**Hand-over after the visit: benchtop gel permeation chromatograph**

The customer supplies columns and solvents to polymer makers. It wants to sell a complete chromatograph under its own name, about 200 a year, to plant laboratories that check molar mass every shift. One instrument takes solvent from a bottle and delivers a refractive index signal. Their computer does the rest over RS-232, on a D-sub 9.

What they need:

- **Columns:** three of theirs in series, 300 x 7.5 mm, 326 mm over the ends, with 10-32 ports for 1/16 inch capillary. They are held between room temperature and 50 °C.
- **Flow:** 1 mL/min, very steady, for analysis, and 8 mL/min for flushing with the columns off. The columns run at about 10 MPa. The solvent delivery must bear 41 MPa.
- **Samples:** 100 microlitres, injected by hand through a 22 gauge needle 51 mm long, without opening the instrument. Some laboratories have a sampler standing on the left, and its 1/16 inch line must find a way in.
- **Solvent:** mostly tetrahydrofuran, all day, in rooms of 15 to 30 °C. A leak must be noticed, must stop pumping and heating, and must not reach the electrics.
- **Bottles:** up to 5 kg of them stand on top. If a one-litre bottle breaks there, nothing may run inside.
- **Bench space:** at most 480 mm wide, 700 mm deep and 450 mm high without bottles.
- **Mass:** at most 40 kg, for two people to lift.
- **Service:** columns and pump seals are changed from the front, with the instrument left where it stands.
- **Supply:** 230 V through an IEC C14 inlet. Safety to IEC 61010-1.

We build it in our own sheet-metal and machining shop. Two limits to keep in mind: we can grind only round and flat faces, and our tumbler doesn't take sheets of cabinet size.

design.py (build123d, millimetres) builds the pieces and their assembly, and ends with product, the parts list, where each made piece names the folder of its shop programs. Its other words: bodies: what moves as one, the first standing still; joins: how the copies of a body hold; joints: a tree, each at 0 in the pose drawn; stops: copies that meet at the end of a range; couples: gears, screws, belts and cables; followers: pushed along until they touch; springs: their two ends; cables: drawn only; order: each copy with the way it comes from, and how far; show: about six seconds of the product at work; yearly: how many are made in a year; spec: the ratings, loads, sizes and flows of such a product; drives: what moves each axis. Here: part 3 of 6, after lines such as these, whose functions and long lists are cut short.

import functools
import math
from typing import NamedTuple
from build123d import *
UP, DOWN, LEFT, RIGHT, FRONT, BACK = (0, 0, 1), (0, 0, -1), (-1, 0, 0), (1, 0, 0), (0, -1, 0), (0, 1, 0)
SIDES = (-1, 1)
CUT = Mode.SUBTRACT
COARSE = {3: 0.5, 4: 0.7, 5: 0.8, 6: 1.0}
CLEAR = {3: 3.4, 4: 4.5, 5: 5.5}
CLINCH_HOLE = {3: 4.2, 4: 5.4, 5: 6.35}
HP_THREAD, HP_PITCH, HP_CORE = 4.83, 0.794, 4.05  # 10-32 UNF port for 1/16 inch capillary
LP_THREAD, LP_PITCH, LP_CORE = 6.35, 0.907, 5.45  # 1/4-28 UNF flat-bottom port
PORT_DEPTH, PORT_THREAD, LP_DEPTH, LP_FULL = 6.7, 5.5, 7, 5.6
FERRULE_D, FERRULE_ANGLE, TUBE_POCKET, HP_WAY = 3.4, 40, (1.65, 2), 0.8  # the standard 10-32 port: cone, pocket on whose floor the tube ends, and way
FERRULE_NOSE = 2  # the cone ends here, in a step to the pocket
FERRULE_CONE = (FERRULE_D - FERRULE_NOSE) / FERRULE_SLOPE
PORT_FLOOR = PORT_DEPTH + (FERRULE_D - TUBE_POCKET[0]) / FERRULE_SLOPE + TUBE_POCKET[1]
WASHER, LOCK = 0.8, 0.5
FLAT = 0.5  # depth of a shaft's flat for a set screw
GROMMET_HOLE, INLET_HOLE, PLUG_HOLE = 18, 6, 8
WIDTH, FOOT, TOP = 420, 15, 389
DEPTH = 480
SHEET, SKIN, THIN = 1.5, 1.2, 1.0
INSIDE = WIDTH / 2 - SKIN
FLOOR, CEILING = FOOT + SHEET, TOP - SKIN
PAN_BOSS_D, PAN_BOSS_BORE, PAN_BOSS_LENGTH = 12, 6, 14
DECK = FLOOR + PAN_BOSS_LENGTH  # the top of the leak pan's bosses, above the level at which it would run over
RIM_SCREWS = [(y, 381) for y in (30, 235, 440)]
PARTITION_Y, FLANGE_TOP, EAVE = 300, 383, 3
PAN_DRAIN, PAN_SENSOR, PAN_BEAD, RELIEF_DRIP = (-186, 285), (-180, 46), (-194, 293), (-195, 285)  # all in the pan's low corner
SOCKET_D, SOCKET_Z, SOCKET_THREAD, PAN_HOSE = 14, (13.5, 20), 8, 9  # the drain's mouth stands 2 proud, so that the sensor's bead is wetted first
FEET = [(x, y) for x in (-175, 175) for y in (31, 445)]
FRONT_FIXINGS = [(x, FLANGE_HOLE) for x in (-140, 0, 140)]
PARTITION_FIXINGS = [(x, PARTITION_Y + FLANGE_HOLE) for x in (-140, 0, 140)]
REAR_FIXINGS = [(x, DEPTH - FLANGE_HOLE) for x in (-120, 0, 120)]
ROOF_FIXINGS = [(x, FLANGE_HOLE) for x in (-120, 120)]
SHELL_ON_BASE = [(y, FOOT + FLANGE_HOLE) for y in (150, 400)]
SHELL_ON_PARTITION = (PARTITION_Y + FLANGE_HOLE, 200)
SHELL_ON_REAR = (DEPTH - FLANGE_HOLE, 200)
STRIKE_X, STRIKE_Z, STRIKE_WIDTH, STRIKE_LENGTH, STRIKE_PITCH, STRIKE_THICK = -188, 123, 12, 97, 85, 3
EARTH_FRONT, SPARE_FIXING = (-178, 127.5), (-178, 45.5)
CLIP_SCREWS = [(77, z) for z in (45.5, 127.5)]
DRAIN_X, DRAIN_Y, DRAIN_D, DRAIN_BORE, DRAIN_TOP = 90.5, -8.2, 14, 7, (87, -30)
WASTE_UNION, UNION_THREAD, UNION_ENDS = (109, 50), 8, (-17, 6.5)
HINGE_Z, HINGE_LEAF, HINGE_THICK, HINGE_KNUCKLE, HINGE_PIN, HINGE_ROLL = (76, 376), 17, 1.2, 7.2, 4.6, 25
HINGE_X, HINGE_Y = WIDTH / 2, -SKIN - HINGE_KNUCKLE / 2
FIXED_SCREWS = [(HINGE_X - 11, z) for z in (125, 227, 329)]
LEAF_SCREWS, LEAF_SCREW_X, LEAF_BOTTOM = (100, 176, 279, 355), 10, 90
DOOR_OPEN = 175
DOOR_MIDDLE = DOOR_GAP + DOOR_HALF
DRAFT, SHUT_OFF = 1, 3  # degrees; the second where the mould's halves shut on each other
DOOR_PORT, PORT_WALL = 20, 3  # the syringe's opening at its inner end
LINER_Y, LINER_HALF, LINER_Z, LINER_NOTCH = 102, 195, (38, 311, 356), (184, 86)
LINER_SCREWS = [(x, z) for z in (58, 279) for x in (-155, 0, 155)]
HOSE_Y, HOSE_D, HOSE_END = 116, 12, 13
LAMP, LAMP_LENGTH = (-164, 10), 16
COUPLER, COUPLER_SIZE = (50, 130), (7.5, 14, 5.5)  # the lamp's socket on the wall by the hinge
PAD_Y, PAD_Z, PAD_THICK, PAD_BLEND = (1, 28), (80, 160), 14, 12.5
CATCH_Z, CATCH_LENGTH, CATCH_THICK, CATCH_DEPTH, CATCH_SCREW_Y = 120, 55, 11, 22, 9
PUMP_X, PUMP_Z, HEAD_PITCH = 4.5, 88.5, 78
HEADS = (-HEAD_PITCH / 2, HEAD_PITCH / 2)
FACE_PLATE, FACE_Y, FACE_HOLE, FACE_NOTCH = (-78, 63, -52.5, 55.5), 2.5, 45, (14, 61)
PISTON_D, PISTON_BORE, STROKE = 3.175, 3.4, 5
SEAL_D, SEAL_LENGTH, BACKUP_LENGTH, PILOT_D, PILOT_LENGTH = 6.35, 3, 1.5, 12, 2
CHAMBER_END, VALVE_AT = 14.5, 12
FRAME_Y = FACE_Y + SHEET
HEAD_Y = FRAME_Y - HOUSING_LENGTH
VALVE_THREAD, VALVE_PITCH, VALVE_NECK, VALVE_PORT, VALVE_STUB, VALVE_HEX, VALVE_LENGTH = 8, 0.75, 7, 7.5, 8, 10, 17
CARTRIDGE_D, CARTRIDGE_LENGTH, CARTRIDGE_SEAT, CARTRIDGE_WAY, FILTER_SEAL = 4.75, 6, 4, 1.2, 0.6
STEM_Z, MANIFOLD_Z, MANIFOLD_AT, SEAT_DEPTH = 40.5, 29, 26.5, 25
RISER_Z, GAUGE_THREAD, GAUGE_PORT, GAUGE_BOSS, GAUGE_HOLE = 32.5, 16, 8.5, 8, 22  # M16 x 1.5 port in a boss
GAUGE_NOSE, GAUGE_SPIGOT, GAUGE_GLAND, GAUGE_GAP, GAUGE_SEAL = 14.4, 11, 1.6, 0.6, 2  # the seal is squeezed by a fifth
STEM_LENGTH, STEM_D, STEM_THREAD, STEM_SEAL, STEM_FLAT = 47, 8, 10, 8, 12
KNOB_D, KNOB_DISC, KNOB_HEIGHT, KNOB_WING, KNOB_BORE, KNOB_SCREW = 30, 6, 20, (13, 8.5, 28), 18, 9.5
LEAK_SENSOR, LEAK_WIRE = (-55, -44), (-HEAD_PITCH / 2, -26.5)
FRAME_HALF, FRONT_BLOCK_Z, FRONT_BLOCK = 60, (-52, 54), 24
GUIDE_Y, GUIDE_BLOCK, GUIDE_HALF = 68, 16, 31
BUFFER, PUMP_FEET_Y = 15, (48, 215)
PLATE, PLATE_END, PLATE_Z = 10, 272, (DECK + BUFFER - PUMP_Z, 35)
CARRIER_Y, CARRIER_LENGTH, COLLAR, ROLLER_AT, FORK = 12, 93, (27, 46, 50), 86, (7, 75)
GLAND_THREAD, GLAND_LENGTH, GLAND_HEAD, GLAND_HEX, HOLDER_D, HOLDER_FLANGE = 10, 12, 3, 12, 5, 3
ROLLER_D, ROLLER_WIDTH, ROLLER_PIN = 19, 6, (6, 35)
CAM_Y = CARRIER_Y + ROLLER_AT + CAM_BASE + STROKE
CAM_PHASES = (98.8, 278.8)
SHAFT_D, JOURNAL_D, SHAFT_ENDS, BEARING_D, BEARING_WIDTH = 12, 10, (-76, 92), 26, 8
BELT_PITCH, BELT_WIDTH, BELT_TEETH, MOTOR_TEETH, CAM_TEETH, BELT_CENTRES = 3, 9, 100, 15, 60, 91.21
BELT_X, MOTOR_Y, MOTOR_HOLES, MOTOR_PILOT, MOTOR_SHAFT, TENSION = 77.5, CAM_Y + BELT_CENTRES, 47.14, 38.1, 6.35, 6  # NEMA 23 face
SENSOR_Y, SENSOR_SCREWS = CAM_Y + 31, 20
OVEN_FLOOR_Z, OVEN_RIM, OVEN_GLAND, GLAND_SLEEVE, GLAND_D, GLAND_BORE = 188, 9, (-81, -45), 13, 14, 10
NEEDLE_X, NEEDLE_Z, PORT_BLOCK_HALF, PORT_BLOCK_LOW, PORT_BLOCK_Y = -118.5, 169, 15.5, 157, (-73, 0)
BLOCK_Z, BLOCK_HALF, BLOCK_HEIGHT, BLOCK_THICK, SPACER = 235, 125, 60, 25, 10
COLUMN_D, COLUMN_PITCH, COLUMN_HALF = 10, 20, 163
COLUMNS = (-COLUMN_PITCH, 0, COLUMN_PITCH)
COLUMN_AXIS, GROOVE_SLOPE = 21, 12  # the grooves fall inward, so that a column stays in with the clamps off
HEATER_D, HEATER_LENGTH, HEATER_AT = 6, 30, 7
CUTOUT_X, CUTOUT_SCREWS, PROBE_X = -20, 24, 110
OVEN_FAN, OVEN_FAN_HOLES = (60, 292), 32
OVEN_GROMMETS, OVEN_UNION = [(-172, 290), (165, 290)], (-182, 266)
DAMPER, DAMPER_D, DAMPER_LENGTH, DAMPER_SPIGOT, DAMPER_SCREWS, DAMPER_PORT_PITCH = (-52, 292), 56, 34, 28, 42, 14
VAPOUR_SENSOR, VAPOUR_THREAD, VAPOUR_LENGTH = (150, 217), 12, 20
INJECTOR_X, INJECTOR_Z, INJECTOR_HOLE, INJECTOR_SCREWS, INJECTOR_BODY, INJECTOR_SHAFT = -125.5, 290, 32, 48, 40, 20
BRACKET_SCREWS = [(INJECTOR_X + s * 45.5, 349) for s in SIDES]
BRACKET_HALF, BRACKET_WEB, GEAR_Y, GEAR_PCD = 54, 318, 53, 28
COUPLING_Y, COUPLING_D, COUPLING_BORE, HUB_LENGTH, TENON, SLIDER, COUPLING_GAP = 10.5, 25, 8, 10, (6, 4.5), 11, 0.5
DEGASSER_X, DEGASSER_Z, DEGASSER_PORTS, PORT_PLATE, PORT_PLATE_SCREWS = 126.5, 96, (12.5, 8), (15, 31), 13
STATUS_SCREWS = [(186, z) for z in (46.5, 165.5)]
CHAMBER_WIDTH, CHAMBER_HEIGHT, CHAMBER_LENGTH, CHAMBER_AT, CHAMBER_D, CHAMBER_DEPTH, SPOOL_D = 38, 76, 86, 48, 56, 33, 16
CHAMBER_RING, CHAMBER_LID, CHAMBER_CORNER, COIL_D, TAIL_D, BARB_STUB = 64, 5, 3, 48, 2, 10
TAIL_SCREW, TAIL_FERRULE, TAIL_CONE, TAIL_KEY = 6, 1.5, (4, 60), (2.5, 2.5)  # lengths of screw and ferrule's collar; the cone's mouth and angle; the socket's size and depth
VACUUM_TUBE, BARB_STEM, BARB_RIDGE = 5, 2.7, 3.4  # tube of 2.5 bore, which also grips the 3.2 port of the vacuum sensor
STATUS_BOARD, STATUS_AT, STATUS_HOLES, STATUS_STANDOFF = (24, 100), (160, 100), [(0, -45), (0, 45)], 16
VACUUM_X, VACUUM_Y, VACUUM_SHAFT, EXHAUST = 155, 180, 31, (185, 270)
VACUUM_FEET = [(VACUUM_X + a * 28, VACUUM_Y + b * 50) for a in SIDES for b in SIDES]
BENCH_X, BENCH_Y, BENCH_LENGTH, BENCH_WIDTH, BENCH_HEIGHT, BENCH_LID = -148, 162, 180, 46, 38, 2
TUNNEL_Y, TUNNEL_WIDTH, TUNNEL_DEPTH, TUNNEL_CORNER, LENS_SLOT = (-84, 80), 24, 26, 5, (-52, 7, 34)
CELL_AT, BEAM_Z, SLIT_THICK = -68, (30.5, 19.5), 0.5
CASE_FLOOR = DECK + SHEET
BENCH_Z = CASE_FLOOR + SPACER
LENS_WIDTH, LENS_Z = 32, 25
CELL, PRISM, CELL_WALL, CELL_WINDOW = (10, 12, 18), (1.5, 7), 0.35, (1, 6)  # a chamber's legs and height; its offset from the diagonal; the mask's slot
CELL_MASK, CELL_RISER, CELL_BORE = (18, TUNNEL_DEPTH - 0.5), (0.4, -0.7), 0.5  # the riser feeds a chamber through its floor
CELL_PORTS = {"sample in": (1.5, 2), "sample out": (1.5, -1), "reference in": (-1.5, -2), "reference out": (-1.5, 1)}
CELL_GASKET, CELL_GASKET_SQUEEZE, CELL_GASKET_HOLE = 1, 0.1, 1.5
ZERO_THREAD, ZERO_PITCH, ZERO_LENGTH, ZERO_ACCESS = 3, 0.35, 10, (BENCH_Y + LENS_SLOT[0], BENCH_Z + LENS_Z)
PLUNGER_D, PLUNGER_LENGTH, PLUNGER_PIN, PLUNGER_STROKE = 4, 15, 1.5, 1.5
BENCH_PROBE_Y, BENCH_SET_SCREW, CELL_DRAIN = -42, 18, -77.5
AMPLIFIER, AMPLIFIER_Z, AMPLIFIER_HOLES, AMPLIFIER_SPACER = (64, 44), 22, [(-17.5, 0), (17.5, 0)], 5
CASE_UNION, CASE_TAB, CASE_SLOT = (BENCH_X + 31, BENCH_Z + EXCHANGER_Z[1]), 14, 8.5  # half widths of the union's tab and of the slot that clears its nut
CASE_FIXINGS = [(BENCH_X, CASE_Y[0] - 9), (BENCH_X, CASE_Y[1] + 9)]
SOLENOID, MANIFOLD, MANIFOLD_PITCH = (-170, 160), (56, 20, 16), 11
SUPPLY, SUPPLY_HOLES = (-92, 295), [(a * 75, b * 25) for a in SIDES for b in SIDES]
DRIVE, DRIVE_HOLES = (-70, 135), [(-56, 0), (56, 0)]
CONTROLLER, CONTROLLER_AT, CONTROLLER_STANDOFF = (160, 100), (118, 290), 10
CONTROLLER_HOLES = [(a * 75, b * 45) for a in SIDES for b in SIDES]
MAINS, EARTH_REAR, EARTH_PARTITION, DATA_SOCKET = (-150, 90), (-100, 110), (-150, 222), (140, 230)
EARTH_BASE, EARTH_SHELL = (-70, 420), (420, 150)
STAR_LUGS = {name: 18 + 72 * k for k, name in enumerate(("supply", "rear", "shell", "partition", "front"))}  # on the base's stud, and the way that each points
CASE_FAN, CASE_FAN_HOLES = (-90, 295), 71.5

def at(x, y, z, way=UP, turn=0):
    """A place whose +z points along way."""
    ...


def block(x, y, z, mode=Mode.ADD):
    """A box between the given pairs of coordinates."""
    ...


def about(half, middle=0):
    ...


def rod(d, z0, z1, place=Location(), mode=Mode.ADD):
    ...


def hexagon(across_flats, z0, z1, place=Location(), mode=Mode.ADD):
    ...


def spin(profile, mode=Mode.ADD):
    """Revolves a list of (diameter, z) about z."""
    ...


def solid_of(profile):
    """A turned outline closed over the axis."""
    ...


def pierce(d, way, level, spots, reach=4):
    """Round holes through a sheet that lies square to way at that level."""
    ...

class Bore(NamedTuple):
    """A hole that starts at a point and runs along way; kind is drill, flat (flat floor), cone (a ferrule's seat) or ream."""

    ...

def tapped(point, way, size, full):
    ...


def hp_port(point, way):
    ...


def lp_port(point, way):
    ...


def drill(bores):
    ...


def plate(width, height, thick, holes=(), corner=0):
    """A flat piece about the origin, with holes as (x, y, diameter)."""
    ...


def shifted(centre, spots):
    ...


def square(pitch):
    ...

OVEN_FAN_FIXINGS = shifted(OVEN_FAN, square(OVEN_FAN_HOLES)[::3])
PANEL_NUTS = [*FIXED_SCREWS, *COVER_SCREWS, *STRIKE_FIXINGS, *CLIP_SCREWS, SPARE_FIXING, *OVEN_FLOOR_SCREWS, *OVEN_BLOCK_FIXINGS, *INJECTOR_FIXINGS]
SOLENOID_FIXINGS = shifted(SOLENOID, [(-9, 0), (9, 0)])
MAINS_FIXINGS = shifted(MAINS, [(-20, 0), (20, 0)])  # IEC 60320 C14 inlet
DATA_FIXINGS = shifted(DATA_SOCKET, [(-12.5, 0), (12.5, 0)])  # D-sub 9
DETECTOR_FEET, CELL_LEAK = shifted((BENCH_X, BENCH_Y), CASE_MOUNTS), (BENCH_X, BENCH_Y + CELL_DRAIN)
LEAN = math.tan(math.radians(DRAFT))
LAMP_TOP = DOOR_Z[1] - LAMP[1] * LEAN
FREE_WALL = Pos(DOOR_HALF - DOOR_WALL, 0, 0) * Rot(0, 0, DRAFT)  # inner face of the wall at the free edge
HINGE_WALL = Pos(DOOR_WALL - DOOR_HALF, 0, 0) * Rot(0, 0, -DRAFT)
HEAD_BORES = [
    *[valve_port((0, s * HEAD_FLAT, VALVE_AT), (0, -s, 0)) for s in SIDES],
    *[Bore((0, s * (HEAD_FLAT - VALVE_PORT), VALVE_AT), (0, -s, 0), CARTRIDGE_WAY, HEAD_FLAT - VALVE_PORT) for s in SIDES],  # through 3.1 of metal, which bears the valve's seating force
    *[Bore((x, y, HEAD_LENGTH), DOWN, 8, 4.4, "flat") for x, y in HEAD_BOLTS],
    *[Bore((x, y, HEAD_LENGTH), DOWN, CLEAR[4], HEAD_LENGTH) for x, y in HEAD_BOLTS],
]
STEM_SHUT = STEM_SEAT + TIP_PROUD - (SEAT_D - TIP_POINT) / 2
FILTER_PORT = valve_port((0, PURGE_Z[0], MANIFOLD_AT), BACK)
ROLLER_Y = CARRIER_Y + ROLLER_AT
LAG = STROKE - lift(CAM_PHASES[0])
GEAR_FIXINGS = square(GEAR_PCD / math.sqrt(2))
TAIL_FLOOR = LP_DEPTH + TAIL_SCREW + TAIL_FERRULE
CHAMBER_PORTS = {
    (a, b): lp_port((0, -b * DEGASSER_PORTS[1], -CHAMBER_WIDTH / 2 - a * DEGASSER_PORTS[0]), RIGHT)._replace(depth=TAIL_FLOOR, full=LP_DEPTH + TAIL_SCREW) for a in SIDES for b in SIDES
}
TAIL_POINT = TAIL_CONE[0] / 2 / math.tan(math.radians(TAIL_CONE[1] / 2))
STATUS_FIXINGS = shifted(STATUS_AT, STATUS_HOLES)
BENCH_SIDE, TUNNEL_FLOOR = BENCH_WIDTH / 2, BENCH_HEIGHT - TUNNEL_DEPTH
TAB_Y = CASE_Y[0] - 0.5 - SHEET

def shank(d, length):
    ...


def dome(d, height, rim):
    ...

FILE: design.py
def make_jack_post():
    with BuildPart() as post:
        shank(3, 6)
        hexagon(4.75, 0, 4.8)
        rod(2.85, 0.8, 4.8, mode=CUT)
    return post.part


def make_ring(outer, inner, length, start=0):
    """Washers, spacers, bushes, standoffs, inserts, pins and bearing rings."""
    with BuildPart() as ring:
        rod(outer, start, start + length)
        if inner:
            rod(inner, start, start + length, mode=CUT)
    return ring.part


def make_clinch_nut(d):
    body, height = {3: (6.3, 1.5), 4: (7.9, 2), 5: (8.7, 2)}[d]
    with BuildPart() as nut:
        spin([(d, -0.9), (CLINCH_HOLE[d], -0.9), (CLINCH_HOLE[d], 0), (body, 0), (body, height), (d, height)])
    return nut.part


def make_o_ring(bore, cord):
    with BuildPart() as ring:
        Torus((bore + cord) / 2, cord / 2)
    return ring.part

def make_led(legs=0):
    with BuildPart() as led:
        if legs:
            block(about(1.8), about(0.7), (-legs, 0))
        rod(5.8, 0, 1)
        rod(5, 1, 6.1)
        with Locations((0, 0, 6.1)):
            Sphere(2.5)
    return led.part


def make_grommet(hole, flange, bore, sheet):
    with BuildPart() as grommet:
        rod(flange, 0, 2)
        rod(flange - 2, -sheet - 2, -sheet)
        fillet(grommet.edges().filter_by(GeomType.CIRCLE), 0.8)
        rod(hole, -sheet, 0)
        rod(bore, -sheet - 2, 2, mode=CUT)
    return grommet.part


def make_hole_plug():
    with BuildPart() as plug:
        spin([(0, 1.5), (9, 1.5), (11, 1.2), (11, 0), (PLUG_HOLE - 0.1, 0), (PLUG_HOLE - 0.1, -SKIN), (PLUG_HOLE + 0.6, -3.1), (PLUG_HOLE - 1.1, -8), (5.9, -8), (5.9, 0), (0, 0)])
        for a, b in ((PLUG_HOLE, 0.65), (0.65, PLUG_HOLE)):
            block(about(a), about(b), (-8, -0.8), CUT)
    return plug.part


FOOT_SEAT = 4.2


def make_foot():
    with BuildPart() as foot:
        spin([(5.3, 0), (30, 0), (25.5, 1.5 - FOOT), (23, -FOOT), (11, -FOOT), (11, -FOOT_SEAT), (5.3, -FOOT_SEAT)])
    return foot.part


def make_buffer():
    with BuildPart() as buffer:
        rod(BUFFER, 0, BUFFER)
        rod(4, BUFFER, BUFFER + 10)
        rod(4, 0, 5, mode=CUT)
    return buffer.part


def make_ring_terminal():
    with BuildPart() as terminal:
        rod(8.5, 0, 0.8)
        block((0, 9), about(2), (0, 0.8))
        rod(4.9, 7.8, 18.3, at(0, 0, 2.45, RIGHT))
        rod(4.3, 0, 0.8, mode=CUT)
    return terminal.part


# ---------------------------------------------------------------- Bought units: door and fittings


def hinge_leaf(side, first, bottom):
    radius = HINGE_KNUCKLE / 2
    with BuildPart() as leaf:
        block((0, side * HINGE_LEAF), (radius - HINGE_THICK, radius), (bottom, HINGE_Z[1]))
        rod(HINGE_KNUCKLE, *HINGE_Z)
        for z in range(HINGE_Z[0] + first * HINGE_ROLL, HINGE_Z[1], 2 * HINGE_ROLL):
            block(about(radius + 0.3), about(radius + 0.3), (z - 0.1, z + HINGE_ROLL + 0.1), CUT)
    return leaf.part


def make_hinge_fixed_leaf():
    with BuildPart() as leaf:
        add(hinge_leaf(-1, 1, HINGE_Z[0]))
        rod(HINGE_PIN, *HINGE_Z)
        pierce(CLEAR[4], BACK, HINGE_KNUCKLE / 2, [(x - HINGE_X, z) for x, z in FIXED_SCREWS])
    return leaf.part


def make_hinge_moving_leaf():
    with BuildPart() as leaf:
        add(hinge_leaf(1, 0, LEAF_BOTTOM))
        rod(HINGE_PIN + 0.06, *HINGE_Z, mode=CUT)
        pierce(CLEAR[4], BACK, HINGE_KNUCKLE / 2, [(LEAF_SCREW_X, z) for z in LEAF_SCREWS])
    return leaf.part


POLE_FACE = STRIKE_THICK - SKIN - HINGE_KNUCKLE + (PAD_THICK + CATCH_THICK / 2) * LEAN - CATCH_SCREW_Y
CATCH_SINK = 2.5


def make_catch_housing():
    with BuildPart() as housing:
        block((POLE_FACE + 1, POLE_FACE + CATCH_DEPTH), about(CATCH_LENGTH / 2), (0, CATCH_THICK))
        fillet(housing.edges().filter_by(Axis.X), 1.5)
        add(make_catch_magnet(), mode=CUT)
        rod(3.2, 0, CATCH_THICK, mode=CUT)
        rod(6.2, CATCH_THICK - CATCH_SINK, CATCH_THICK, mode=CUT)
    return housing.part


def make_catch_magnet():
    """It floats in its housing, and is drawn as it settles flat on the strike."""
    with BuildPart() as magnet:
        with Locations(Pos(POLE_FACE, 0, CATCH_THICK / 2) * Rot(0, DRAFT, 0)):
            Box(9, CATCH_LENGTH - 4, 5, align=(Align.MIN, Align.CENTER, Align.CENTER))
        block((POLE_FACE + 4, POLE_FACE + 7), about(10), about(4, CATCH_THICK / 2))
    return magnet.part


def make_lamp_holder():
    with BuildPart() as holder:
        spin(solid_of([(3, -LAMP_LENGTH), (4.5, 2 - LAMP_LENGTH), (4.5, -10), (6, -10), (6, 0), (8, 0), (7.4, 0.8)]))
        rod(4, -2, 0.8, mode=CUT)
    return holder.part


def make_lamp_lens():
    with BuildPart() as lens:
        dome(5.5, 2.2, 0.6)
        rod(4, -2.8, 0)
    return lens.part


def make_lamp_plug():
    width, _, height = COUPLER_SIZE
    with BuildPart() as plug:
        block(about(width / 2 - 0.75), (-5, 6), (0.75, height - 0.75))
        block(about(0.6), (0, 6), (0.75, height))  # the key
    return plug.part


def make_lamp_socket():
    width, length, height = COUPLER_SIZE
    with BuildPart() as socket:
        block(about(width / 2), (0, length), (0, height))
        add(make_lamp_plug(), mode=CUT)
    return socket.part


def ribbed(d, low, high, pitch):
    """The outline of a corrugated hose between two heights."""
    count = round((high - low) / pitch)
    return [(d - cut, low + (k + f) * (high - low) / count) for k in range(count) for f, cut in ((0.15, 3), (0.4, 0), (0.9, 0))]


DOOR_HOSE_Z = (HOSE_END, NEEDLE_Z - DOOR_PORT / 2 - 1)


def make_door_hose():
    (low, high), rib = DOOR_HOSE_Z, LINER_SCREWS[0][1]
    outside = [(HOSE_D, low), *ribbed(HOSE_D, low + 2, rib - 5, 5), *ribbed(HOSE_D, rib + 5, high - 8, 5), (HOSE_D, high)]
    with BuildPart() as hose:
        spin([*outside, (HOSE_D - 4.5, high), (HOSE_D - 4.5, low)])
    return hose.part


DRAIN_Z, DRAIN_BEND = (25, OVEN_FLOOR_Z - 1), (136, 176)


def make_drain_hose():
    """It falls from the oven's floor, bends to the panel, and runs down through two clips."""

    def ring(d, z):
        t = min(max((z - DRAIN_BEND[0]) / (DRAIN_BEND[1] - DRAIN_BEND[0]), 0), 1)
        t = t * t * (3 - 2 * t)
        return Face(Wire.make_circle(d / 2, Plane((t * (DRAIN_TOP[0] - DRAIN_X), t * (DRAIN_TOP[1] - DRAIN_Y), z), RIGHT, UP)))

    (low, high), (lower, upper) = DRAIN_Z, [z for _, z in CLIP_SCREWS]
    runs = ((low + 1, lower - 6), (lower + 6, upper - 6), (upper + 6, DRAIN_BEND[1] + 2))
    outside = [(DRAIN_D, low), *[p for a, b in runs for p in ribbed(DRAIN_D, a, b, 4.2)], (DRAIN_D, high)]
    with BuildPart() as hose:
        loft([ring(d, z) for d, z in outside], ruled=True)
        loft([ring(9, z) for z in (low, *range(DRAIN_BEND[0], DRAIN_BEND[1] + 1, 5), high)], ruled=True, mode=CUT)
    return hose.part


def make_drain_spigot():
    with BuildPart() as spigot:
        spin([(DRAIN_BORE, 0), (15, 0), (15, -1), (9, -1), (9, -10), (DRAIN_BORE, -10)])
    return spigot.part


CLIP_THICK = -DRAIN_Y - DRAIN_D / 2


def make_hose_clip():
    reach = DRAIN_X - CLIP_SCREWS[0][0]
    with BuildPart() as clip:
        block((-5, reach), about(5), (0, 2 * CLIP_THICK))
        rod(DRAIN_D + 2 * CLIP_THICK, -5, 5, at(reach, 0, -DRAIN_Y, BACK))
        rod(DRAIN_D, -5, 5, at(reach, 0, -DRAIN_Y, BACK), CUT)
        rod(4.3, 0, 3, mode=CUT)
    return clip.part


NUT_TOP, NUT_THREAD, FLANGELESS_TOP, FLANGELESS_THREAD = 7, 4.9, 10.5, 4.9


def make_compression_nut():
    """With its ferrule; z = 0 is the port's mouth."""
    with BuildPart() as nut:
        spin(solid_of([(FERRULE_NOSE, -PORT_DEPTH - FERRULE_CONE), (FERRULE_D, -PORT_DEPTH), (FERRULE_D, -NUT_THREAD), (HP_THREAD, -NUT_THREAD), (HP_THREAD, 2.5)]))
        hexagon(6.35, 2.5, NUT_TOP)
        rod(1.6, -PORT_FLOOR, NUT_TOP, mode=CUT)
    return nut.part


def make_flangeless_nut(head, top, tube):
    with BuildPart() as nut:
        spin([(tube, -LP_DEPTH), (5, -LP_DEPTH), (5, -FLANGELESS_THREAD), (LP_THREAD, -FLANGELESS_THREAD), (LP_THREAD, 2), (head, 2), (head, top - 0.6), (head - 1.2, top), (0.6 * head, top), (tube, top - 2)])
    return nut.part


def make_tail_ferrule():
    """Drawn as the screw has closed it on the tail, and still a little fuller than the screw's cone."""
    cone, nose = TAIL_CONE[0] + 0.06, TAIL_D + 0.4
    with BuildPart() as ferrule:
        spin([(TAIL_D, 0), (5.3, 0), (5.3, TAIL_FERRULE), (cone, TAIL_FERRULE), *[(d, TAIL_FERRULE + (cone - nose) * TAIL_POINT / TAIL_CONE[0]) for d in (nose, TAIL_D)]])
    return ferrule.part


def make_exhaust_bush():
    """Lines its boss and the base's hole for the vacuum pump's exhaust tube"""
    outer, length = PAN_BOSS_BORE + 0.04, PAN_BOSS_LENGTH + 2
    with BuildPart() as bush:
        spin([(VACUUM_TUBE, -length), (outer, -length), (outer, 0), (10, 0), (10, 1), (VACUUM_TUBE, 1)])
    return bush.part


ELBOW_AXIS, ELBOW_BARB, ELBOW_STUB = -5.5, 20, 5


def make_drain_elbow():
    """Its taper thread is drawn plain"""
    barb = at(0, 0, ELBOW_AXIS, BACK)
    with BuildPart() as elbow:
        rod(SOCKET_THREAD, 0, ELBOW_STUB)
        block(about(5), about(5), (ELBOW_AXIS - 5, 0))
        rod(6, 0, ELBOW_BARB, barb)
        for y in (9, 14):
            rod(7, y, y + 2, barb)
        rod(5, ELBOW_AXIS - 2.5, ELBOW_STUB, mode=CUT)
        rod(4.5, 0, ELBOW_BARB, barb, CUT)
    return elbow.part


UNION_PORTS = [hp_port((0, 0, z), (0, 0, -s)) for s, z in zip(SIDES, UNION_ENDS)]


def make_union(bore):
    inner, outer = UNION_ENDS
    with BuildPart() as union:
        hexagon(11, 0, 4)
        spin(solid_of([(UNION_THREAD - 1, inner), (UNION_THREAD, inner + 0.5), (UNION_THREAD, 4), (7, outer)]))
        rod(bore, inner, outer, mode=CUT)
        drill(UNION_PORTS)
    return union.part


LEAK_BODY = 12


def make_leak_sensor():
    return plate(LEAK_BODY, LEAK_BODY, LEAK_BODY, [(0, 0, 3.2)], 1)


# ---------------------------------------------------------------- Bought units: pump

PISTON_TIP = HEAD_Y - CHAMBER_END + 1 - CARRIER_Y


def make_piston_rod():
    with BuildPart() as sapphire:
        spin(solid_of([(PISTON_D - 0.6, PISTON_TIP), (PISTON_D, PISTON_TIP + 0.5), (PISTON_D, GLAND_LENGTH - 2)]))
    return sapphire.part


def make_piston_base():
    with BuildPart() as base:
        rod(HOLDER_D, -GLAND_HEAD, GLAND_LENGTH)
        rod(8, GLAND_LENGTH, GLAND_LENGTH + HOLDER_FLANGE)
        rod(PISTON_D, -GLAND_HEAD, GLAND_LENGTH - 2, mode=CUT)
    return base.part


def make_piston_seal():
    """A U section that opens toward the pressure; its lips are drawn free."""
    with BuildPart() as seal:
        spin([(PISTON_D, 0), (SEAL_D, 0), (SEAL_D + 0.2, 1), (SEAL_D + 0.2, SEAL_LENGTH), (5.4, SEAL_LENGTH), (5.4, 1), (4.1, 1), (4.1, SEAL_LENGTH), (PISTON_D - 0.2, SEAL_LENGTH), (PISTON_D - 0.2, 1)])
    return seal.part


def make_valve_cartridge():
    """Seat below, ball guide above."""
    way = CARTRIDGE_WAY
    with BuildPart() as cartridge:
        spin([(way, 0), (CARTRIDGE_D, 0), (CARTRIDGE_D, CARTRIDGE_LENGTH), (way, CARTRIDGE_LENGTH), (way, 4.8), (2.8, 4.8), (2.8, 2), (way, 2)])
    return cartridge.part


def make_valve_ball():
    with BuildPart() as ball:
        with Locations((0, 0, 2.8)):
            Sphere(1)
    return ball.part


GAUGE_SCREW, GAUGE_SHOULDER = (2.5 - GAUGE_BOSS, GAUGE_PORT - 4.6), GAUGE_PORT - GAUGE_GLAND


def make_pressure_transducer():
    """It is screwed home on the boss; its nose and the port then shut the seal in a gland of fixed height."""
    relief = GAUGE_THREAD - 2.2
    nose = [(GAUGE_SPIGOT, GAUGE_PORT - GAUGE_GAP), (GAUGE_SPIGOT, GAUGE_SHOULDER), (GAUGE_NOSE, GAUGE_SHOULDER), (GAUGE_NOSE, GAUGE_SCREW[1])]
    with BuildPart() as gauge:
        spin(solid_of([*nose, (GAUGE_THREAD, GAUGE_SCREW[1]), (GAUGE_THREAD, GAUGE_SCREW[0]), (relief, GAUGE_SCREW[0]), (relief, -GAUGE_BOSS), (21, -GAUGE_BOSS), (21, -28)]))
        hexagon(17, -36, -28)
        rod(8, -42, -36)
    return gauge.part


def make_transducer_seal():
    """A U section that opens inward, toward the pressure; its lips are drawn free."""
    inner, heel, outer, high, lip = GAUGE_SPIGOT + 0.1, GAUGE_NOSE - 1.2, GAUGE_NOSE, GAUGE_SEAL, 0.45
    with BuildPart() as seal:
        spin([(inner, 0), (outer, 0), (outer, GAUGE_GLAND), (heel - 1, high), (inner, high), (inner, high - lip), (heel, GAUGE_GLAND - lip), (heel, lip), (inner, lip)])
    return seal.part


DAMPER_PORTS = [hp_port((s * DAMPER_PORT_PITCH / 2, 0, 2 * SHEET), DOWN) for s in SIDES]
DAMPER_BORES = [tapped((0, s * DAMPER_SCREWS / 2, 0), DOWN, 4, 9) for s in SIDES]


def make_pulse_damper():
    """The solvent sweeps a flat room over a diaphragm; the sealed, compressible filling behind that is not drawn"""
    with BuildPart() as damper:
        spin(solid_of([(DAMPER_D - 2, -DAMPER_LENGTH), (DAMPER_D, 1 - DAMPER_LENGTH), (DAMPER_D, 0), (DAMPER_SPIGOT, 0), (DAMPER_SPIGOT, 2.5), (DAMPER_SPIGOT - 1, 2 * SHEET)]))
        rod(30, -13.2, -12, mode=CUT)
        drill([*DAMPER_PORTS, *DAMPER_BORES, *[Bore(port.at, DOWN, HP_WAY, 15.5) for port in DAMPER_PORTS]])
    return damper.part


MOTOR_SIDE, MOTOR_LENGTH, MOTOR_FLANGE = 56.4, 56, 5


def motor_block(side, top, length, relief=0):
    with BuildPart() as body:
        block(about(side / 2), about(side / 2), (top - length, top))
        chamfer(body.edges().filter_by(Axis.Z), 4)
        for angle in (45, 135, 225, 315) if relief else ():
            with Locations(Rot(0, 0, angle) * Pos(MOTOR_HOLES / math.sqrt(2), 0, top - length / 2)):
                Cylinder(relief, length, mode=CUT)
                Box(side, 2 * relief, length, align=(Align.MIN, Align.CENTER, Align.CENTER), mode=CUT)
    return body.part


def make_pump_motor():
    with BuildPart() as motor:
        add(motor_block(MOTOR_SIDE, 0, MOTOR_FLANGE))
        add(motor_block(MOTOR_SIDE, -MOTOR_FLANGE, MOTOR_LENGTH - MOTOR_FLANGE, 4.8))
        rod(MOTOR_PILOT, 0, 1.6)
        rod(MOTOR_SHAFT + 0.1, -MOTOR_FLANGE, 2, mode=CUT)
        pierce(5.1, UP, 0, square(MOTOR_HOLES), MOTOR_FLANGE)
    return motor.part


def make_motor_shaft(d, length, flat_length):
    with BuildPart() as shaft:
        spin(solid_of([(d, 0.1 - MOTOR_FLANGE), (d, length - 0.4), (d - 0.8, length)]))
        block(about(d), (d / 2 - FLAT, d), (length - flat_length, length), CUT)
    return shaft.part


CAM_RADIUS, MOTOR_RADIUS = (teeth * BELT_PITCH / (2 * math.pi) for teeth in (CAM_TEETH, MOTOR_TEETH))
BELT_SLANT = math.asin((CAM_RADIUS - MOTOR_RADIUS) / BELT_CENTRES)
BELT_RUN = BELT_CENTRES * math.cos(BELT_SLANT)
PULLEY_HUB, PULLEY_FLANGE, PULLEY_FACE = 7.5, 1.2, 10.3
PULLEY_MIDDLE = PULLEY_HUB + PULLEY_FLANGE + PULLEY_FACE / 2


def belt_point(s, h):
    """The point that lies s along the belt and h outside its pitch line."""
    a, wrap = BELT_SLANT, MOTOR_RADIUS * (math.pi - 2 * BELT_SLANT)
    if s < BELT_RUN:
        return (CAM_RADIUS + h) * math.sin(a) + s * math.cos(a), (CAM_RADIUS + h) * math.cos(a) - s * math.sin(a)
    if s < BELT_RUN + wrap:
        t = math.pi / 2 - a - (s - BELT_RUN) / MOTOR_RADIUS
        return BELT_CENTRES + (MOTOR_RADIUS + h) * math.cos(t), (MOTOR_RADIUS + h) * math.sin(t)
    s -= BELT_RUN + wrap
    if s < BELT_RUN:
        return BELT_CENTRES + (MOTOR_RADIUS + h) * math.sin(a) - s * math.cos(a), -(MOTOR_RADIUS + h) * math.cos(a) - s * math.sin(a)
    t = a - math.pi / 2 - (s - BELT_RUN) / CAM_RADIUS
    return (CAM_RADIUS + h) * math.cos(t), (CAM_RADIUS + h) * math.sin(t)


def tooth_angle(tooth, centre):
    x, y = belt_point((tooth + 0.5) * BELT_PITCH, 0)
    return math.degrees(math.atan2(y, x - centre))


def make_belt():
    tooth = [(-1.0, -0.38), (-0.6, -1.35), (0.6, -1.35), (1.0, -0.38)]
    top, nose = belt_point(0, 0.8), belt_point(BELT_RUN, 0.8)
    with BuildPart() as belt:
        with BuildSketch():
            with BuildLine():
                for s in SIDES:
                    Line((top[0], s * top[1]), (nose[0], s * nose[1]))
                ThreePointArc(nose, (BELT_CENTRES + MOTOR_RADIUS + 0.8, 0), (nose[0], -nose[1]))
                ThreePointArc(top, (-CAM_RADIUS - 0.8, 0), (top[0], -top[1]))
            make_face()
            Polygon(*[belt_point((k + 0.5) * BELT_PITCH + u, h) for k in range(BELT_TEETH) for u, h in tooth][::-1], align=None, mode=CUT)
        extrude(amount=BELT_WIDTH / 2, both=True)
    return belt.part


def make_pulley(teeth, bore, hub, screw, phase=0):
    outer, length = teeth * BELT_PITCH / math.pi - 0.76, PULLEY_HUB + 2 * PULLEY_FLANGE + PULLEY_FACE
    with BuildPart() as pulley:
        rod(hub, 0, PULLEY_HUB)
        for z in (PULLEY_HUB, length - PULLEY_FLANGE):
            rod(outer + 4.5, z, z + PULLEY_FLANGE)
        with BuildSketch(Plane.XY.offset(PULLEY_HUB + PULLEY_FLANGE)):
            Circle(outer / 2)
            with PolarLocations(outer / 2, teeth, phase):
                Polygon((0.3, 1.15), (-1.28, 0.6), (-1.28, -0.6), (0.3, -1.15), align=None, mode=CUT)
        extrude(amount=PULLEY_FACE)
        rod(bore, 0, length, mode=CUT)
        rod(screw, 0, hub, at(0, 0, PULLEY_HUB / 2, BACK), CUT)
    return pulley.part


DISC_X = SHAFT_ENDS[0] - THIN / 2


def make_cam_sensor():
    """A slotted light barrier; z = 0 is its seat on the side plate."""
    gap = -DISC_X - FRAME_HALF - PLATE
    with BuildPart() as sensor:
        block((-9, 6), about(3.5), (0, 2 * gap))
        block((-1.5, 6), about(SENSOR_SCREWS / 2 + 4), (0, 3))
        block((-9, -1.5), about(4), about(2.5, gap), CUT)
        pierce(3.2, UP, 0, [(2, s * SENSOR_SCREWS / 2) for s in SIDES])
    return sensor.part


# ---------------------------------------------------------------- Bought units: oven, degasser, detector, electrics

INJECTOR_PORTS = [hp_port((9 * math.cos(math.radians(a)), 9 * math.sin(math.radians(a)), INJECTOR_BODY), DOWN) for a in range(0, 360, 60)]
INJECTOR_FLANGE, ROTOR_AT = 4, 24


def make_injector_body():
    with BuildPart() as valve:
        with BuildSketch():
            SlotOverall(INJECTOR_SCREWS + 12, 36)
        extrude(amount=INJECTOR_FLANGE)
        spin(solid_of([(INJECTOR_HOLE, -6), (INJECTOR_HOLE, 0), (35, 0), (35, INJECTOR_BODY - 2), (31, INJECTOR_BODY)]))
        spin(solid_of([(COUPLING_BORE + 0.06, -6), (COUPLING_BORE + 0.06, ROTOR_AT), (24, ROTOR_AT), (24, ROTOR_AT + 4)]), CUT)
        drill([*INJECTOR_PORTS, *[Bore(port.at, DOWN, 1, INJECTOR_BODY - ROTOR_AT - 3) for port in INJECTOR_PORTS]])
        pierce(CLEAR[4], UP, 0, [(s * INJECTOR_SCREWS / 2, 0) for s in SIDES], INJECTOR_FLANGE)
    return valve.part


def make_injector_rotor():
    """Three grooves join the six ports in pairs."""
    with BuildPart() as rotor:
        rod(COUPLING_BORE, -INJECTOR_SHAFT, ROTOR_AT)
        rod(23.8, ROTOR_AT, ROTOR_AT + 4)
        block((COUPLING_BORE / 2 - FLAT, COUPLING_BORE), about(COUPLING_BORE), (-INJECTOR_SHAFT, -COUPLING_Y), CUT)
        with BuildSketch(Plane.XY.offset(ROTOR_AT + 4)):
            with PolarLocations(9 * math.cos(math.radians(30)), 3, 30):
                SlotCenterToCenter(9, 1, 90)
        extrude(amount=-0.6, mode=CUT)
    return rotor.part


HUB_WALL = (COUPLING_D - COUPLING_BORE) / 2
HUB_BORES = [Bore((x * COUPLING_D / 2, y * COUPLING_D / 2, HUB_LENGTH / 2), (-x, -y, 0), 4, HUB_WALL + 1, "drill", 4, COARSE[4], HUB_WALL + 0.5) for x, y in ((1, 0), (0, -1))]


def make_coupling_hub():
    """Hub of an Oldham coupling, which takes up the 1 mm and 2 degrees by which the bracket's bends may stray."""
    with BuildPart() as hub:
        rod(COUPLING_D, 0, HUB_LENGTH + TENON[1])
        for s in SIDES:
            block(about(COUPLING_D), (s * TENON[0] / 2, s * COUPLING_D), (HUB_LENGTH, HUB_LENGTH + TENON[1]), CUT)
        rod(COUPLING_BORE + 0.02, 0, HUB_LENGTH + TENON[1], mode=CUT)
        drill(HUB_BORES)
    return hub.part


def make_coupling_disc():
    slot = about(TENON[0] / 2 + 0.01)
    with BuildPart() as disc:
        rod(COUPLING_D, 0, SLIDER)
        block(about(COUPLING_D), slot, (0, TENON[1]), CUT)
        block(slot, about(COUPLING_D), (SLIDER - TENON[1], SLIDER), CUT)
    return disc.part


GEAR_BORES = [tapped((*p, 0), DOWN, 3, 8) for p in GEAR_FIXINGS]


def make_valve_motor():
    with BuildPart() as motor:
        spin(solid_of([(36, -35), (36, 0), (22, 0), (22, 2)]))
        add(motor_block(42, -35, 40))
        rod(COUPLING_BORE + 0.1, -MOTOR_FLANGE, 2, mode=CUT)
        drill(GEAR_BORES)
    return motor.part


COLUMN_PORTS = [hp_port((0, 0, s * COLUMN_HALF), (0, 0, -s)) for s in SIDES]


def make_column():
    with BuildPart() as column:
        rod(COLUMN_D, *about(COLUMN_HALF))
        for s in SIDES:
            hexagon(14, *about(7, s * (COLUMN_HALF - 13)))
        rod(7.5, *about(150), mode=CUT)
        drill([*COLUMN_PORTS, *[Bore(port.at, port.way, 0.8, 14) for port in COLUMN_PORTS]])
    return column.part


def make_cutout():
    with BuildPart() as thermostat:
        spin(solid_of([(17, 0), (17, 4.5), (15, 4.5), (15, 11)]))
        with BuildSketch():
            SlotOverall(32, 8)
        extrude(amount=1)
        for s in SIDES:
            block(about(0.4, s * 4), about(3.15), (11, 20))
        pierce(3.4, UP, 0, [(s * CUTOUT_SCREWS / 2, 0) for s in SIDES])
    return thermostat.part


def make_probe():
    with BuildPart() as probe:
        rod(6, -8, 0)
        hexagon(10, 0, 5)
        rod(5, 5, 14)
    return probe.part


def make_vapour_sensor():
    with BuildPart() as sensor:
        spin(solid_of([(VAPOUR_THREAD, -VAPOUR_LENGTH), (VAPOUR_THREAD, 0), (13, 0), (13, 11), (11, 12)]))
        hexagon(17, 0, 4)
    return sensor.part


def make_fan_frame(side, depth, pitch, hole):
    with BuildPart() as frame:
        add(plate(side, side, depth, [(0, 0, side - 3), *[(*p, hole) for p in square(pitch)]], side / 12))
        rod(0.45 * side, 0, 2)
        for a, b in ((side / 2 - 1, 1.2), (1.2, side / 2 - 1)):
            block(about(a), about(b), (0, 2))
        rod(3, 2, depth - 2)
    return frame.part


def make_fan_rotor(side, depth):
    with BuildPart() as rotor:
        rod(0.45 * side, 2.5, depth - 0.5)
        for k in range(7):
            with Locations(Rot(0, 0, k * 360 / 7) * Pos(0.31 * side, 0, depth / 2 + 1) * Rot(45, 0, 0)):
                Box(0.24 * side, 0.7 * depth, 0.8)
        rod(3.06, 2.5, depth - 1.9, mode=CUT)
    return rotor.part


VACUUM_BORES = [Bore((x - VACUUM_X, y - VACUUM_Y, 0), UP, 4, 12, "drill", 4, COARSE[4], 12) for x, y in VACUUM_FEET]
VACUUM_HEADS, VACUUM_TOP = (-40, -12), 74


def barb_stem(length):
    with BuildPart() as stem:
        spin(solid_of([(BARB_STEM, 0), (BARB_STEM, length - 4), (BARB_RIDGE, length - 4), (2.3, length)]))
    return stem.part


def make_vacuum_pump():
    """Stepper, crankcase and two diaphragm heads on one foot."""
    barb = barb_stem(VACUUM_TOP - 64)
    with BuildPart() as pump:
        for y in (-50, 50):
            block(about(34), about(6, y), (0, 12))
        block(about(20), (-56, 56), (6, 10))
        block(about(20), (-56, 5), (10, 52))
        block(about(21), (5, 45), (10, 52))
        for y in VACUUM_HEADS:
            rod(27, 52, 64, Pos(0, y))
            with Locations((-7, y, 64), (7, y, 64)):
                add(barb)
        block((-21, 16), (-50, -1), about(14, VACUUM_SHAFT), CUT)
        rod(8.06, -54, 10, at(0, 0, VACUUM_SHAFT, BACK), CUT)
        drill(VACUUM_BORES)
    return pump.part


def make_vacuum_shaft():
    with BuildPart() as shaft:
        rod(8, -53.9, 9.9)
        for s, z in zip(SIDES, VACUUM_HEADS):
            rod(18, *about(6, z), Pos(0, s * 1.5))
    return shaft.part


def make_barb():
    with BuildPart() as barb:
        add(barb_stem(13))
        rod(5, -BARB_STUB, 0)
        hexagon(8, 0, 3)
        rod(1.7, -BARB_STUB, 13, mode=CUT)
    return barb.part


def make_lens():
    """The plunger presses it on the zero screw, which shifts it 0.7 each way, and the slit's image twice as far."""
    with BuildPart() as lens:
        with BuildSketch():
            SlotOverall(LENS_WIDTH, LENS_SLOT[1] - 0.1)
        extrude(amount=TUNNEL_DEPTH - 0.1)
        for s in SIDES:
            rod(20, 2, 4, at(0, 0, TUNNEL_DEPTH / 2, (0, s, 0)), CUT)
    return lens.part


def make_zero_screw():
    """Its ball tip lies on z = 0."""
    with BuildPart() as screw:
        rod(ZERO_THREAD, 1, ZERO_LENGTH)
        with Locations((0, 0, 1)):
            Sphere(1)
        hexagon(1.5, ZERO_LENGTH - 2, ZERO_LENGTH, mode=CUT)
    return screw.part


def make_plunger_body():
    with BuildPart() as body:
        rod(PLUNGER_D, -PLUNGER_LENGTH, 0)
        chamfer(body.edges().filter_by(GeomType.CIRCLE), 0.4)
        rod(PLUNGER_PIN + 0.1, -0.6, 0, mode=CUT)
        rod(PLUNGER_PIN + 0.64, -11.1, -0.6, mode=CUT)
        block(about(PLUNGER_D), about(0.3), (-PLUNGER_LENGTH, 0.7 - PLUNGER_LENGTH), CUT)
    return body.part


def make_plunger_pin():
    with BuildPart() as pin:
        rod(PLUNGER_PIN, -0.6, PLUNGER_STROKE)
        fillet(pin.edges().filter_by(GeomType.CIRCLE).sort_by(Axis.Z)[-1], 0.6)
        rod(PLUNGER_PIN + 0.56, -1.4, -0.6)
    return pin.part


def make_bench_probe():
    with BuildPart() as probe:
        rod(6.5, 0, WASHER)
        block((0, 6), about(1.5), (0, WASHER))
        rod(3.6, 5, 13, at(0, 0, 1.8, RIGHT))
        rod(3.2, 0, WASHER, mode=CUT)
    return probe.part


def make_flow_cell():
    """Sample and reference chambers, parted at 45 degrees; each fills from below, and all four ports lie in the polished top."""
    (width, depth, height), (leg, tall) = CELL, PRISM
    low, high = about(tall / 2, LENS_Z - TUNNEL_FLOOR)
    levels = {"in": low - 3 * CELL_BORE, "out": high - CELL_BORE / 2}
    with BuildPart() as cell:
        block(about(width / 2), about(depth / 2), (0, height))
        for s, chamber in zip(SIDES, ("reference", "sample")):
            with BuildSketch(Plane.XY.offset(low)):
                Polygon(*[(s * a * leg / 2, s * (b * leg / 2 - CELL_WALL)) for a, b in ((1, 1), (-1, -1), (1, -1))], align=None)
            extrude(amount=tall, mode=CUT)
            riser = s * Vector(CELL_RISER)
            rod(CELL_BORE, levels["in"] - 0.4, low, Pos(riser), CUT)
            for end, level in levels.items():
                port = Vector(CELL_PORTS[f"{chamber} {end}"])
                rod(CELL_BORE, level - 0.4, height, Pos(port), CUT)
                rod(0.4, 0, (port - riser).length, Plane((riser.X, riser.Y, level), z_dir=port - riser).location, CUT)
    return cell.part


SOLENOID_BORES = [tapped((x - SOLENOID[0], 0, 0), UP, 3, 8) for x, _ in SOLENOID_FIXINGS]


FLUSH_PORTS = [lp_port((k * MANIFOLD_PITCH, -MANIFOLD[1] / 2, MANIFOLD[2] / 2), BACK) for k in range(-2, 3)]  # relief, to and from the reference side, sample, waste
RELIEF_LENGTH = 22


def make_solenoid_valve():
    length, width, height = MANIFOLD
    with BuildPart() as valve:
        block(about(length / 2), about(width / 2), (0, height))
        rod(19, height, 42)
        drill([*SOLENOID_BORES, *FLUSH_PORTS])
    return valve.part


def make_relief_valve():
    """Opens from the cell's outlet when the waste line or the flush valve is blocked; its inside is not drawn"""
    with BuildPart() as valve:
        add(make_flangeless_nut(9.5, RELIEF_LENGTH, 1.6))
        hexagon(9.5, 2, 8, Rot(0, 0, 30))
    return valve.part


SUPPLY_BORES = [Bore((*p, 0), UP, 4, 4, "drill", 4, COARSE[4], 4) for p in SUPPLY_HOLES]
SUPPLY_SIZE, TERMINAL_PITCH = (215, 115, 30), 9.5


def make_power_supply():
    length, width, height = SUPPLY_SIZE
    with BuildPart() as supply:
        block(about(length / 2), about(width / 2), (0, height))
        block((length / 2 - 17, length / 2), about(width / 2), (16, height), CUT)
        for k in range(-4, 5):
            rod(6.5, 16, 18, Pos(length / 2 - 8, k * TERMINAL_PITCH))
            block(about(4, 18 * k - 9), about(42), (height - 1, height), CUT)
        drill(SUPPLY_BORES)
    return supply.part


def make_stepper_drive():
    with BuildPart() as drive:
        add(plate(122, 75, 3, [(x, y, CLEAR[4]) for x, y in DRIVE_HOLES]))
        block(about(49), about(37.5), (3, 34))
        for x in (-24, 24):
            block(about(16, x), (-47, -37.5), (14, 26))
    return drive.part

def make_mains_inlet():
    with BuildPart() as inlet:
        add(plate(31, 51.5, 3, corner=2))
        with BuildSketch():
            SlotOverall(50, 10)
        extrude(amount=3)
        block(about(13.5), about(23.5), (-24, 0))
        block(about(12), about(8, 13.5), (-14, 3), CUT)
        block(about(10), about(6, -14), (3, 6.5))
        for x in (-7, 0, 7):
            block(about(1, x), about(2, 13.5), (-14, 0))
            block(about(0.4, x), about(2.4, 13.5), (-32, -24))
        pierce(3.4, UP, 0, [(x - MAINS[0], 0) for x, _ in MAINS_FIXINGS])
    return inlet.part


DATA_BORES = [Bore((x - DATA_SOCKET[0], 0, 0), DOWN, 3, 6, "drill", 3, COARSE[3], 6) for x, _ in DATA_FIXINGS]


def make_data_socket():
    with BuildPart() as socket:
        block(about(15.4), about(6.25), (-6, 0))
        block(about(9), about(5), (-12, -6))
        with BuildSketch():
            Trapezoid(17, 8.4, 80)
        extrude(amount=6)
        drill(DATA_BORES)
    return socket.part


# ---------------------------------------------------------------- Places

HINGE = Pos(HINGE_X, HINGE_Y, 0)
LEAF = HINGE * Rot(0, 0, DOOR_OPEN - 180)
DOOR = LEAF * Pos(DOOR_MIDDLE, HINGE_KNUCKLE / 2, 0)
LAMP_SEAT = DOOR * Pos(*LAMP, LAMP_TOP) * Rot(-DRAFT, 0, 0)
CATCH = DOOR * FREE_WALL * at(-PAD_THICK, CATCH_SCREW_Y, CATCH_Z, LEFT)
COUPLER_AT = DOOR * HINGE_WALL * at(0, *COUPLER, RIGHT)
FACE = at(PUMP_X, FACE_Y, PUMP_Z, FRONT)
FRONT_BLOCK_AT, GUIDE_BLOCK_AT = (at(PUMP_X, y, PUMP_Z, FRONT) for y in (FRAME_Y, GUIDE_Y))
HEAD_AT = [at(PUMP_X + x, HEAD_Y, PUMP_Z, FRONT) for x in HEADS]
HOUSING_AT = [FRONT_BLOCK_AT * Pos(x, 0) for x in HEADS]
CARRIER_AT = [at(PUMP_X + x, CARRIER_Y + LAG, PUMP_Z, BACK) for x in HEADS]
ROLLER_PLACES = [at(PUMP_X + x, ROLLER_Y + LAG, PUMP_Z, (s, 0, 0)) for s, x in zip(SIDES, HEADS)]
CHEEKS = {s: at(PUMP_X + s * FRAME_HALF, 0, PUMP_Z, RIGHT) for s in SIDES}
SHAFT = at(PUMP_X, CAM_Y, PUMP_Z, RIGHT, 180 + CAM_PHASES[0])
CAM_PULLEY = SHAFT * Pos(0, 0, BELT_X + PULLEY_MIDDLE) * Rot(0, 180, 0)
MOTOR = CHEEKS[1] * Pos(MOTOR_Y, 0)
MOTOR_SHAFT_AT = MOTOR * Rot(0, 0, tooth_angle(32, BELT_CENTRES))
MOTOR_PULLEY = MOTOR_SHAFT_AT * Pos(0, 0, BELT_X - PULLEY_MIDDLE - FRAME_HALF)
STEM = FACE * Pos(0, STEM_Z, STEM_SHUT)
KNOB = STEM * Pos(0, 0, STEM_LENGTH - KNOB_BORE)
PORT_BLOCK = at(NEEDLE_X, PORT_BLOCK_Y[0], NEEDLE_Z, FRONT)
BED = at(0, -SPACER, BLOCK_Z, FRONT)
COLUMN_AT = [BED * at(0, y, COLUMN_AXIS, RIGHT) for y in COLUMNS]
CUTOUT = BED * at(CUTOUT_X, BLOCK_HEIGHT / 2, BLOCK_THICK / 2, BACK)
INJECTOR, GEAR = (at(INJECTOR_X, y, INJECTOR_Z, FRONT) for y in (0, GEAR_Y))
COUPLING = at(INJECTOR_X, COUPLING_Y, INJECTOR_Z, BACK)
DAMPER_AT = at(DAMPER[0], SHEET, DAMPER[1], FRONT)
CHAMBER = at(DEGASSER_X - CHAMBER_WIDTH / 2, SHEET, DEGASSER_Z, LEFT)
VACUUM = at(VACUUM_X, VACUUM_Y, DECK + BUFFER)
BENCH = at(BENCH_X, BENCH_Y, BENCH_Z)
BENCH_PROBE = BENCH * at(BENCH_SIDE, BENCH_PROBE_Y, HEATER_AT, RIGHT)
CELL_TOP = BENCH * Pos(0, CELL_AT, TUNNEL_FLOOR + CELL[2])
CELL_CAP_AT = CELL_TOP * Pos(0, 0, CELL_GASKET - CELL_GASKET_SQUEEZE)
PLUNGER = BENCH * at((LENS_WIDTH + PLUNGER_STROKE) / 2, LENS_SLOT[0], LENS_Z, LEFT)  # pressed half in, with 8 N
FLUSH, DRAIN = at(SOLENOID[0], PARTITION_Y, SOLENOID[1], FRONT), at(*PAN_DRAIN, SOCKET_Z[0])
UNIONS = {name: at(x, y, z, FRONT) for name, (x, z), y in (("waste", WASTE_UNION, 0), ("oven", OVEN_UNION, 0), ("detector", CASE_UNION, TAB_Y))}
VAPOUR = at(VAPOUR_SENSOR[0], 0, VAPOUR_SENSOR[1], FRONT)
LEAK_AT = {"pump": FACE * Pos(*LEAK_SENSOR), "pan": at(PAN_SENSOR[0], PARTITION_Y, PAN_SENSOR[1], FRONT)}
AMPLIFIER_AT = BENCH * at(0, BENCH_LENGTH / 2 + AMPLIFIER_SPACER, AMPLIFIER_Z, BACK)
STATUS_Y, WALL_BACK = SHEET + STATUS_STANDOFF, PARTITION_Y + SHEET
OVEN_FAN_AT, CASE_FAN_AT = at(OVEN_FAN[0], -SPACER, OVEN_FAN[1], FRONT), at(CASE_FAN[0], DEPTH - SKIN, CASE_FAN[1], FRONT)


def on_wall(spots, y, way):
    return [at(x, y, z, way) for x, z in spots]


def on_deck(spots, z, way):
    return [at(x, y, z, way) for x, y in spots]


def on_sides(spots, x, outward, sides=SIDES):
    return [at(s * x, y, z, (s * outward, 0, 0)) for s in sides for y, z in spots]


def on_door(spots, y):
    return [DOOR * at(x, y, z, FRONT) for x, z in spots]


def mouth(frame, bore):
    """The mouth of a port, with +z pointing out of it."""
    return frame * at(*bore.at, tuple(-v for v in bore.way))


def through_cheek(spots, offset=PLATE, sides=SIDES):
    return [CHEEKS[s] * at(y, z, s * offset, (0, 0, s)) for s in sides for y, z in spots]


STATUS_BOARD_AT = on_wall([STATUS_AT], STATUS_Y, BACK)[0]
CONTROLLER_BOARD_AT = on_wall([CONTROLLER_AT], PARTITION_Y + CONTROLLER_STANDOFF, BACK)[0]
INLET_MOUTHS, OUTLET_MOUTHS = ([mouth(head, port) for head in HEAD_AT] for port in HEAD_BORES[:2])
VALVE_IN = Pos(0, 0, CARTRIDGE_LENGTH - CARTRIDGE_SEAT - VALVE_PORT)
INLETS, OUTLETS = [m * VALVE_IN for m in INLET_MOUTHS], [m * VALVE_IN for m in (*OUTLET_MOUTHS, mouth(FACE, FILTER_PORT))]
CARTRIDGES = {"inlet": [m * at(0, 0, CARTRIDGE_LENGTH - VALVE_PORT, DOWN) for m in INLET_MOUTHS], "outlet": [m * Pos(0, 0, -VALVE_PORT) for m in OUTLET_MOUTHS]}
FILTER = mouth(FACE, FILTER_PORT) * Pos(0, 0, -VALVE_PORT)
TAILS = [mouth(CHAMBER, port) * Pos(0, 0, -TAIL_FLOOR) for port in CHAMBER_PORTS.values()]
USED_PORTS = [(-1, -1), (1, -1), (-1, 1)]  # the fourth port stands open, for the user's line from the solvent bottle
CAM_BEARINGS = [at(PUMP_X + s * FRAME_HALF, CAM_Y, PUMP_Z, (s, 0, 0)) for s in SIDES]
ROLLERS = [place * Pos(0, 0, -ROLLER_WIDTH / 2) for place in ROLLER_PLACES]
LEAF_FIXINGS = [(LEAF_SCREW_X - DOOR_MIDDLE, z) for z in LEAF_SCREWS]
SHELL_FIXINGS = [*SHELL_ON_BASE, SHELL_ON_PARTITION, SHELL_ON_REAR]
CASE_FAN_FIXINGS = shifted(CASE_FAN, square(CASE_FAN_HOLES))
# Earth studs, as the screw's seat and the sheet's thickness; the powder coat is masked round them.
STUDS = {
    "front": (at(EARTH_FRONT[0], 0, EARTH_FRONT[1], FRONT), SHEET),
    "partition": (at(EARTH_PARTITION[0], PARTITION_Y, EARTH_PARTITION[1], FRONT), SHEET),
    "rear": (at(EARTH_REAR[0], DEPTH, EARTH_REAR[1], BACK), SKIN),
    "shell": (at(-WIDTH / 2, *EARTH_SHELL, LEFT, -90), SKIN),
}
# The main earth stud, on the base: its first nut locks it and holds the inlet's lug alone; a second one, on its lock washer, holds the bonding lugs.
STAR, STAR_SEAT = at(*EARTH_BASE, FLOOR), LOCK + WASHER + 3.2
STAR_TOP = STAR_SEAT + len(STAR_LUGS) * WASHER


def on_studs(height):
    return {f"{name} earth": [seat * at(0, 0, -sheet - height, DOWN)] for name, (seat, sheet) in STUDS.items()}


# Each piece with several copies, and where each group of them goes
PLACES = {
    "Clinch nut M3": {"rim": on_sides(RIM_SCREWS, INSIDE, -1), "panel": on_wall(OVEN_FAN_FIXINGS, SHEET, BACK), "partition": on_wall([PAN_SENSOR], WALL_BACK, BACK)},
    "Clinch nut M4": {
        "base": on_sides(SHELL_ON_BASE, INSIDE - SHEET, -1),
        "panel": on_wall(PANEL_NUTS, SHEET, BACK) + on_deck(FRONT_FIXINGS, FLOOR + SHEET, UP) + on_deck(ROOF_FIXINGS, CEILING - SHEET, DOWN),
        "partition": on_deck(PARTITION_FIXINGS, FLOOR + SHEET, UP) + on_sides([SHELL_ON_PARTITION], INSIDE - SHEET, -1) + on_wall(shifted(DRIVE, DRIVE_HOLES), PARTITION_Y, FRONT),
        "rear": on_deck(REAR_FIXINGS, FLOOR + SKIN, UP) + on_sides([SHELL_ON_REAR], INSIDE - SKIN, -1),
        "bracket": on_wall(BRACKET_SCREWS, 2 * SHEET, BACK),
        "degasser": on_wall(STATUS_SCREWS, 2 * SHEET, BACK),
        "detector": on_deck(CASE_FIXINGS, DECK, DOWN) + on_deck(DETECTOR_FEET, CASE_FLOOR, UP),
    },
    "Clinch nut M5": {"base": on_deck(FEET, FLOOR, UP)},
    "Controller standoff": {"all": on_wall(shifted(CONTROLLER_AT, CONTROLLER_HOLES), PARTITION_Y, BACK)},
    "Degasser standoff": {"all": on_wall(STATUS_FIXINGS, SHEET, BACK)},
    "Insert": {"liner": on_door(LINER_SCREWS, LINER_Y + SHEET), "hinge": on_door(LEAF_FIXINGS, 0)},
    "Button screw M4x5": {"supply": on_wall(shifted(SUPPLY, SUPPLY_HOLES), PARTITION_Y, FRONT)},
